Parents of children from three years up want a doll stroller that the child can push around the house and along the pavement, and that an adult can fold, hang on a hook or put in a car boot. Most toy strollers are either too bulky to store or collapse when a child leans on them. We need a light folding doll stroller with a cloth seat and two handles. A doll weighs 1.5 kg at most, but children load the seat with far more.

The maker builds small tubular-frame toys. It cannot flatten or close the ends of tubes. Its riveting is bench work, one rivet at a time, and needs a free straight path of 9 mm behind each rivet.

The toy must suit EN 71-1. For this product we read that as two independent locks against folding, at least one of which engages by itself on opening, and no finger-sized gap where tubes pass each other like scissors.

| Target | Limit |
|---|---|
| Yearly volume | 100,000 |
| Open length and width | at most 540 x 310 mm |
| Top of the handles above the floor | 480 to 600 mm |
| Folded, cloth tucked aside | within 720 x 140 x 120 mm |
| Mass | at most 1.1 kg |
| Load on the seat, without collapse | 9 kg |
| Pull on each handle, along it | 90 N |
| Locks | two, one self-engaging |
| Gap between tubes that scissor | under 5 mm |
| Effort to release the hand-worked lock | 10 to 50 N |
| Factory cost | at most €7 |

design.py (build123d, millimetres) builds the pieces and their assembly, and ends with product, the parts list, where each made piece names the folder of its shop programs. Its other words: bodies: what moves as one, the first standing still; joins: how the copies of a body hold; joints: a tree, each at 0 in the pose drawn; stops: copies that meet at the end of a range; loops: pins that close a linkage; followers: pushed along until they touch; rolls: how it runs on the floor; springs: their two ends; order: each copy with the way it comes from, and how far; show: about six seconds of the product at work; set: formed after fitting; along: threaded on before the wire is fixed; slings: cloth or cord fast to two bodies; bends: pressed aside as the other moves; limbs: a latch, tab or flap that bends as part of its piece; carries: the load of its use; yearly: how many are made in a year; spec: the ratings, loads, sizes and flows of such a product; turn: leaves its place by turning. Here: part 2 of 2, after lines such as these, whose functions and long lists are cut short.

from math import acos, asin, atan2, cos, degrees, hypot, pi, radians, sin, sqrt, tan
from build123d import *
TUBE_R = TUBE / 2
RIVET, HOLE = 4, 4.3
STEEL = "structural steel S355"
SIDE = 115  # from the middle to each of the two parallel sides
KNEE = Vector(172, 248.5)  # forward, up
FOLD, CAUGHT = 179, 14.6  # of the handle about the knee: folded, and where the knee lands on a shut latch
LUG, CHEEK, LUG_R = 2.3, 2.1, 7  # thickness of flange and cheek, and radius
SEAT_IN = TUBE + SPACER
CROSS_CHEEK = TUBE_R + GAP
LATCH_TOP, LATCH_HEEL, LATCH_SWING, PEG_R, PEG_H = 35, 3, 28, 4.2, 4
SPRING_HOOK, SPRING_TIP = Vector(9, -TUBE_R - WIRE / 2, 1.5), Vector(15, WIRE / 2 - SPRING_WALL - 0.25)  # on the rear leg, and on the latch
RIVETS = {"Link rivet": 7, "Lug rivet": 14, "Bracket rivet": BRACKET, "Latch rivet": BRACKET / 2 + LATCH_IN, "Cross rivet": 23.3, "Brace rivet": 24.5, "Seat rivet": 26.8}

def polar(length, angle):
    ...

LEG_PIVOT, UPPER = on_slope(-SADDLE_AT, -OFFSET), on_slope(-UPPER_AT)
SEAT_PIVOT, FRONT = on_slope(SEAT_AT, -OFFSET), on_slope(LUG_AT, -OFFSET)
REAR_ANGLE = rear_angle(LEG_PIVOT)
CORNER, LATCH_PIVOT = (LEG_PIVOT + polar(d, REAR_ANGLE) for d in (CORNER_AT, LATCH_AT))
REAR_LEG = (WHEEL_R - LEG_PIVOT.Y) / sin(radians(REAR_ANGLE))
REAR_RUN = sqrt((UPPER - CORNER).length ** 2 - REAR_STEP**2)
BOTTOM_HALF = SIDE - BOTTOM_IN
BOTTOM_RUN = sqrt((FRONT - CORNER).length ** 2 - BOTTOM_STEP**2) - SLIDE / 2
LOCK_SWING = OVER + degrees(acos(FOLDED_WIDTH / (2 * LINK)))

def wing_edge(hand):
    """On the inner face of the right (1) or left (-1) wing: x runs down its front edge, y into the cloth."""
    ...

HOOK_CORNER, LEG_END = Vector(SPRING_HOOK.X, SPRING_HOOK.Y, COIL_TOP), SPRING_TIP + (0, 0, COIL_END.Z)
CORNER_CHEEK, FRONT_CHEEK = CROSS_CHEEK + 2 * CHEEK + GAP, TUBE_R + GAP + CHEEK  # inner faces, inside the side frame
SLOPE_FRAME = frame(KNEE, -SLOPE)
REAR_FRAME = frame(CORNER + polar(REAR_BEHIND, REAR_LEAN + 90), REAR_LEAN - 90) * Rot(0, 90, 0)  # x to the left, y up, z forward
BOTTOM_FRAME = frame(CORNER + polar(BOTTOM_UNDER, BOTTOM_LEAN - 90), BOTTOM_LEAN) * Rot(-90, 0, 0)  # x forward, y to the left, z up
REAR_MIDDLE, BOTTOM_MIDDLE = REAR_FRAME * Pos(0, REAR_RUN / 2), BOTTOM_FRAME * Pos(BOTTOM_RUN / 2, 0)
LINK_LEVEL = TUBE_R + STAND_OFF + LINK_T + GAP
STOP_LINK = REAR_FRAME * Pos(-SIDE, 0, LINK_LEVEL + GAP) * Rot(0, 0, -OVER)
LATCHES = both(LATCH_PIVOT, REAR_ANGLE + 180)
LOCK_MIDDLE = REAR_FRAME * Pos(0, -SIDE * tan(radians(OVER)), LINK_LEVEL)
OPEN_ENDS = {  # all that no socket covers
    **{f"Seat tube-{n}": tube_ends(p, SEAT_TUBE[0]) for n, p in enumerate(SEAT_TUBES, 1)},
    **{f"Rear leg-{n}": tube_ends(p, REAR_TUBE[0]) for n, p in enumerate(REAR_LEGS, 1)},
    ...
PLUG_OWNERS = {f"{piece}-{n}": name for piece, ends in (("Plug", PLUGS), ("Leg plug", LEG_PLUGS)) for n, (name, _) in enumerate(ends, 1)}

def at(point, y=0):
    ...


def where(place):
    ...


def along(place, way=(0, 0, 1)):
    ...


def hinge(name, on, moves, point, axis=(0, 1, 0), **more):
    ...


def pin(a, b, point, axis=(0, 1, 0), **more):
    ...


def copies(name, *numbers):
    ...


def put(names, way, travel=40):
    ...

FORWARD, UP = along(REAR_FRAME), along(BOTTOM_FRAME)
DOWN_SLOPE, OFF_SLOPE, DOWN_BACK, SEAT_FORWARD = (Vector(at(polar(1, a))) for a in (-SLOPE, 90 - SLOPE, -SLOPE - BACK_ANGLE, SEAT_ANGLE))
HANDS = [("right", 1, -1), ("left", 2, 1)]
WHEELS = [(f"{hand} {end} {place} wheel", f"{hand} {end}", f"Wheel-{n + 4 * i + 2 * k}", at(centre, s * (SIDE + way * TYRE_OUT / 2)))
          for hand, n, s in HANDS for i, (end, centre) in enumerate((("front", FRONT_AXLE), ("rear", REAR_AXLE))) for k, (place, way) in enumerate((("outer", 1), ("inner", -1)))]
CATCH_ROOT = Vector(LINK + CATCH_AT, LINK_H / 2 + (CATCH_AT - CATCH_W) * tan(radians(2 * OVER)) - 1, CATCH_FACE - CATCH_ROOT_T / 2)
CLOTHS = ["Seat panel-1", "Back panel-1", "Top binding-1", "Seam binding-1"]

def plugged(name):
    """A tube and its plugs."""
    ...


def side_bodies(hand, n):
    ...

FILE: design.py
def side_joints(hand, _, s):
    y = s * SIDE
    return [
        hinge(f"{hand} leg pivot", f"{hand} handle", f"{hand} rear", at(LEG_PIVOT, y)),
        hinge(f"{hand} seat pivot", f"{hand} front", f"{hand} seat", at(SEAT_PIVOT, y - s * SEAT_IN)),
        hinge(f"{hand} front lug", f"{hand} front", f"{hand} front lug", at(FRONT, y - s * FRONT_CHEEK)),
        hinge(f"{hand} latch", f"{hand} rear", f"{hand} latch", at(LATCH_PIVOT, y), (0, -1, 0), range=[0, LATCH_SWING]),
    ]

def side_steps(hand, n, s):
    """A side is riveted flat in a jig, its parts stacked on guide pins that the rivets push out."""
    name, out, inside, down_leg = hand.title(), (0, s, 0), (0, -s, 0), at(polar(1, REAR_ANGLE))
    return {"group": f"{hand} side", "steps": [
        {"put": [f"@{name} handle tube-1"]},
        *[put(["Fold clip-1"], -DOWN_SLOPE, 140), put(["Lug rivet-9"], out)] * (hand == "left"),
        put([f"Leg bracket-{n}"], DOWN_SLOPE, 70),
        put([f"Knee bracket-{n}"], -OFF_SLOPE),
        put([f"@Front leg-{n}"], DOWN_SLOPE),
        put([f"@Rear leg-{n}"], down_leg),
        put([f"{name} latch-1"], down_leg, REAR_LEG),
        put([f"{name} latch spring-1"], down_leg, REAR_LEG),
        put([*copies("Bracket rivet", n, n + 2, n + 4, n + 6), f"Latch rivet-{n}"], out),
        put([f"Spacer-{n}", f"Front lug-{n}"], inside),
        put([f"@Seat tube-{n}"], inside),
        put([f"Seat rivet-{n}", f"Lug rivet-{n}"], out),
    ]}


def plug_steps(name):
    return {"group": name, "steps": [{"put": [name]}, *(put([plug], along(p), 10) for plug, p in zip(plugged(name)[1:], OPEN_ENDS[name]))]}


def made(material, finish, *names, **more):
    return {n: {"folder": n.lower().replace(" ", "_"), "material": material, "finish": finish, **more} for n in names}


CREAM, PAINT = "#d3c8c0 plastic", "#dcd4d0 paint"
product = {
    "name": "Folding doll stroller",
    "yearly": 100000,
    "pieces": {
        **made(STEEL, PAINT, "Right handle tube", "Left handle tube", "Front leg", "Rear leg", "Seat tube", "Rear cross tube", "Straight cross tube", "Arched cross tube"),
        **made("PP", "#804229 plastic", "Grip"),
        **made("PP", CREAM, "Knee bracket", "Leg bracket", "Right latch", "Left latch", "Wheel", "Spacer", "Cross washer"),
        **made("PP", "#dcd4d0 plastic", "Plug", "Leg plug", flexible=True),
        **made("spring steel", "blackened steel", "Right latch spring", "Left latch spring", flexible=True),
        **made("acetal (POM)", CREAM, "Fold clip", flexible=True),
        **made("PA6-GF30", CREAM, "Cross lug", "Corner lug", "Front lug", "Tab link"),
        **made("acetal (POM)", CREAM, "Stop link"),
        **made("fabric", "#e0c2bd fabric", "Seat panel", "Back panel"),
        **made("fabric", "#c39a97 fabric", "Top binding", "Side binding", "Seam binding"),
        **made("fabric", "#e8e2de fabric", "Right hanger", "Left hanger"),
        **made("cold-heading steel C10C", "nickel", "Axle", set=True),
        **{name: {"bought": f"semi-tubular rivet {RIVET} x {int(grip) + 3}, head 8", "material": "steel", "finish": "nickel", "set": True} for name, grip in RIVETS.items()},
        "Washer": {"bought": "ISO7089 M4"},
    },
    "bodies": {
        **side_bodies("right", 1),
        **side_bodies("left", 2),
        "hind cross tube": [*plugged("Rear cross tube-1"), "Cross rivet-3", "Washer-1"],
        "fore cross tube": plugged("Rear cross tube-2"),
        "straight tube": [*plugged("Straight cross tube-1"), "Lug rivet-3"],
        "arched tube": [*plugged("Arched cross tube-1"), "Lug rivet-4", "Brace rivet-1", "Cross washer-1"],
        "stop link": ["Stop link-1", "Link rivet-1"],
        "tab link": ["Tab link-1"],
        **{name: [copy] for name, _, copy, _ in WHEELS},
    },
    "joins": [
        *[[plug, name, "press"] for plug, name in PLUG_OWNERS.items()],
        *[[*pair, "press"] for hand, n, _ in HANDS for pair in ((f"{hand.title()} handle tube-1", f"Grip-{n}"), (f"Front leg-{n}", f"Knee bracket-{n}"))],
        ["Seam binding-1", "Seat panel-1", "sew"],
        *[[name, "Back panel-1", "sew"] for name in ("Seat panel-1", "Top binding-1", *copies("Side binding", 1, 2))],
        *[[f"{hand.title()} hanger-1", tape, "sew"] for hand, n, _ in HANDS for tape in (f"Side binding-{n}", "Top binding-1")],
    ],
    "joints": [
        hinge("fold", "right front", "right handle", at(KNEE, -SIDE)),
        *side_joints(*HANDS[0]),
        hinge("right lower lug", "right rear", "right lower lug", at(CORNER, CROSS_CHEEK - SIDE)),
        hinge("right upper lug", "right handle", "right upper lug", at(UPPER, -CROSS_CHEEK - SIDE)),
        hinge("hind tube foot", "right lower lug", "hind cross tube", where(REAR_FRAME * Pos(-SIDE, 0)), FORWARD),
        hinge("fore tube head", "right upper lug", "fore cross tube", where(REAR_FRAME * Pos(-SIDE, REAR_RUN)), FORWARD),
        hinge("hind tube head", "hind cross tube", "left upper lug", where(REAR_FRAME * Pos(SIDE, REAR_RUN)), FORWARD),
        hinge("fore tube foot", "fore cross tube", "left lower lug", where(REAR_FRAME * Pos(SIDE, 0)), FORWARD),
        hinge("left upper lug", "left upper lug", "left handle", at(UPPER, CROSS_CHEEK + SIDE)),
        hinge("left knee", "left handle", "left front", at(KNEE, SIDE)),
        *side_joints(*HANDS[1]),
        *[{"name": f"{name} head", "type": "turn-slide", "on": f"{hand} front lug", "moves": name, "at": where(BOTTOM_FRAME * Pos(BOTTOM_RUN, s * BOTTOM_HALF, TUBE_R + LUG / 2)), "axis": along(BOTTOM_FRAME, (1, 0, 0)), "about": UP}
          for (hand, _, s), name in zip(HANDS, ("straight tube", "arched tube"))],
        hinge("arched tube foot", "arched tube", "right corner lug", where(BOTTOM_FRAME * Pos(0, -BOTTOM_HALF)), UP),
        hinge("straight tube foot", "straight tube", "left corner lug", where(BOTTOM_FRAME * Pos(0, BOTTOM_HALF)), UP),
        # the latches spring in by themselves 9 degrees before the frame is open; should the lock be lifted with them shut, the knees land on their fins
        hinge("lock", "right lower lug", "stop link", where(REAR_FRAME * Pos(-SIDE, 0, LINK_LEVEL)), FORWARD, range=[0, LOCK_SWING], after={"right latch": LATCH_SWING, "left latch": LATCH_SWING}, lifted=True, holds_by=["Stop link-1", "Tab link-1"]),
        hinge("lock middle", "stop link", "tab link", where(LOCK_MIDDLE), FORWARD),
        *[hinge(name, leg, name, centre) for name, leg, _, centre in WHEELS],
    ],
    "stops": [
        {"joint": "lock", "at": 0, "between": ["Stop link-1", "Tab link-1"]},
        {"joint": "fold", "at": FOLD, "between": ["Fold clip-1", "Front leg-2"]},
        {"joint": "fold", "at": CAUGHT, "between": ["Right latch-1", "Knee bracket-1"]},
        {"joint": "left knee", "at": -CAUGHT, "between": ["Left latch-1", "Knee bracket-2"]},
        *[{"joint": f"{hand} latch", "at": end, "between": [f"{hand.title()} latch-1", f"Rear leg-{n}"]} for hand, n, _ in HANDS for end in (0, LATCH_SWING)],
    ],
    "loops": [
        *[pin(f"{hand} rear", f"{hand} seat", at(CORNER, s * (SIDE - SEAT_IN))) for hand, _, s in HANDS],
        pin("hind cross tube", "fore cross tube", where(REAR_MIDDLE), FORWARD),
        pin("left rear", "left lower lug", at(CORNER, SIDE - CROSS_CHEEK)),
        pin("arched tube", "straight tube", where(BOTTOM_MIDDLE * Pos(0, 0, TUBE_R)), UP),
        *[pin(f"{hand} rear", f"{hand} corner lug", at(CORNER, s * (SIDE - CORNER_CHEEK))) for hand, _, s in HANDS],
        pin("left lower lug", "tab link", where(REAR_FRAME * Pos(SIDE, 0, LINK_LEVEL)), FORWARD),
    ],
    "springs": [{"copy": f"{hand.title()} latch spring-1", "from": [f"{hand} rear", where(p * Pos(SPRING_HOOK.X, SPRING_HOOK.Y, -s * SPRING_HOOK.Z))], "to": [f"{hand} latch", where(p * Pos(LEG_END.X, LEG_END.Y, -s * LEG_END.Z))]}
                for (hand, _, s), p in zip(HANDS, LATCHES)],
    "limbs": [{"name": "catch", "of": "Stop link-1", "box": [list(CATCH_ROOT - (7, 20, 1.5)), list(CATCH_ROOT + (7, 0, 2.5))], "at": where(STOP_LINK * Pos(CATCH_ROOT)), "axis": along(STOP_LINK, (1, 0, 0)), "range": [0, 3.5]}],
    "followers": [{"joint": "catch", "between": ["Stop link-1", "Tab link-1"], "toward": -1}],
    "slings": [["Seat panel-1", "right seat", "left seat"], *[[name, "right handle", "left handle"] for name in CLOTHS[1:3]]],
    "bends": [
        ["Fold clip-1", "Front leg-2"],
        ["Seam binding-1", "Front leg-2"],
        *[["Back panel-1", c] for c in ("Front leg-2", "Knee bracket-2", "Left latch-1", "catch", "Stop link-1", "Tab link-1", "Link rivet-1", "Cross rivet-3", "Bracket rivet-2", "Latch rivet-2")],
        *[["Seat panel-1", c] for c in ("Front leg-2", "Knee bracket-2", "Brace rivet-1", *copies("Bracket rivet", 2, 4))],
    ],
    "rolls": {"along": [1, 0, 0], "wheels": [[name, copy] for name, _, copy, _ in WHEELS]},

    "order": [
        *map(plug_steps, OPEN_ENDS),
        *[side_steps(*h) for h in HANDS],
        # the corner lugs and cross lugs are riveted to the crosses first, while the anvil can reach their flanges
        {"group": "bottom cross", "steps": [
            {"put": ["@Straight cross tube-1"]}, put(["Cross washer-1"], UP), put(["@Arched cross tube-1"], UP), put(["Brace rivet-1"], UP),
            put(copies("Corner lug", 1, 2), UP), put(copies("Lug rivet", 5, 6), -Vector(UP)),
        ]},
        {"group": "lock", "steps": [{"put": ["Stop link-1"]}, {**put(["Tab link-1"], -Vector(FORWARD)), "turn": {"at": where(LOCK_MIDDLE), "axis": FORWARD, "angle": -30}}, put(["Link rivet-1"], -Vector(FORWARD))]},
        {"group": "rear cross", "steps": [
            {"put": ["@Rear cross tube-1"]}, put(["Washer-1"], FORWARD), put(["@Rear cross tube-2"], FORWARD), put(["Cross rivet-3"], FORWARD),
            put(["@lock"], FORWARD), put(copies("Cross lug", 1, 2, 3, 4), FORWARD),
            put(copies("Cross rivet", 1, 2) + copies("Lug rivet", 7, 8), -Vector(FORWARD)),
        ]},
        {"group": "seat", "steps": [
            {"put": ["Back panel-1"]}, put(["Top binding-1"], -DOWN_BACK),
            *[put([f"Side binding-{n}"], along(SLOPE_FRAME * wing_edge(-s), (0, -1, 0))) for _, n, s in HANDS],
            put(["Right hanger-1"], (0, -1, 0)), put(["Left hanger-1"], (0, 1, 0)),
            put(["Seat panel-1"], DOWN_BACK), put(["Seam binding-1"], DOWN_BACK),
        ]},
        {"put": ["@bottom cross"]},
        put(["@right side"], (0, 0, 1), 150), put(["@left side"], (0, 0, 1), 150),
        put(copies("Lug rivet", 3, 4), UP),
        put(["@rear cross"], -Vector(FORWARD), 100),
        *[put([f"Seat rivet-{n + 2}", f"Lug rivet-{n + 9}"], (0, s, 0)) for _, n, s in HANDS],  # the lugs' pivots, set from outside the sides
        put(["@seat"], SEAT_FORWARD, 400),  # the loops go over the handle tubes' tops, then the pockets over the seat tubes with the frame half folded
        *[step for _, n, s in HANDS for step in (put([f"Grip-{n}"], -DOWN_SLOPE, 45), put([f"Bracket rivet-{n + 8}"], (0, s, 0)))],
        *[step for _, n, s in HANDS for step in (put(copies("Wheel", n, n + 4), (0, s, 0)), put(copies("Wheel", n + 2, n + 6), (0, -s, 0)), put(copies("Axle", n, n + 2), (0, s, 0), 50))],
    ],
    "show": [
        {"move": {"roll": 200}, "seconds": 1.2},
        {"move": {"lock": 16}, "seconds": 0.4},
        {"move": {"right latch": LATCH_SWING, "left latch": LATCH_SWING}, "seconds": 0.4},
        {"move": {"lock": 60}, "seconds": 0.9},
        {"move": {"lock": 71}, "seconds": 0.6},
        {"move": {"lock": LOCK_SWING}, "seconds": 0.9},
        {"move": {"lock": 71}, "seconds": 0.5},
        {"move": {"lock": 16}, "seconds": 1},
        {"move": {"right latch": 0, "left latch": 0}, "seconds": 0.1},
        {"move": {"lock": 0}, "seconds": 0.4},
    ],
    "carries": [{"on": ["Seat panel-1"], "newtons": 88}],
    "spec": {"size": [470, 275, 545], "grams": 1040, "loads": [{"on": f"Grip-{n}", "newtons": 90, "way": list(-DOWN_SLOPE)} for n in (1, 2)]},
}
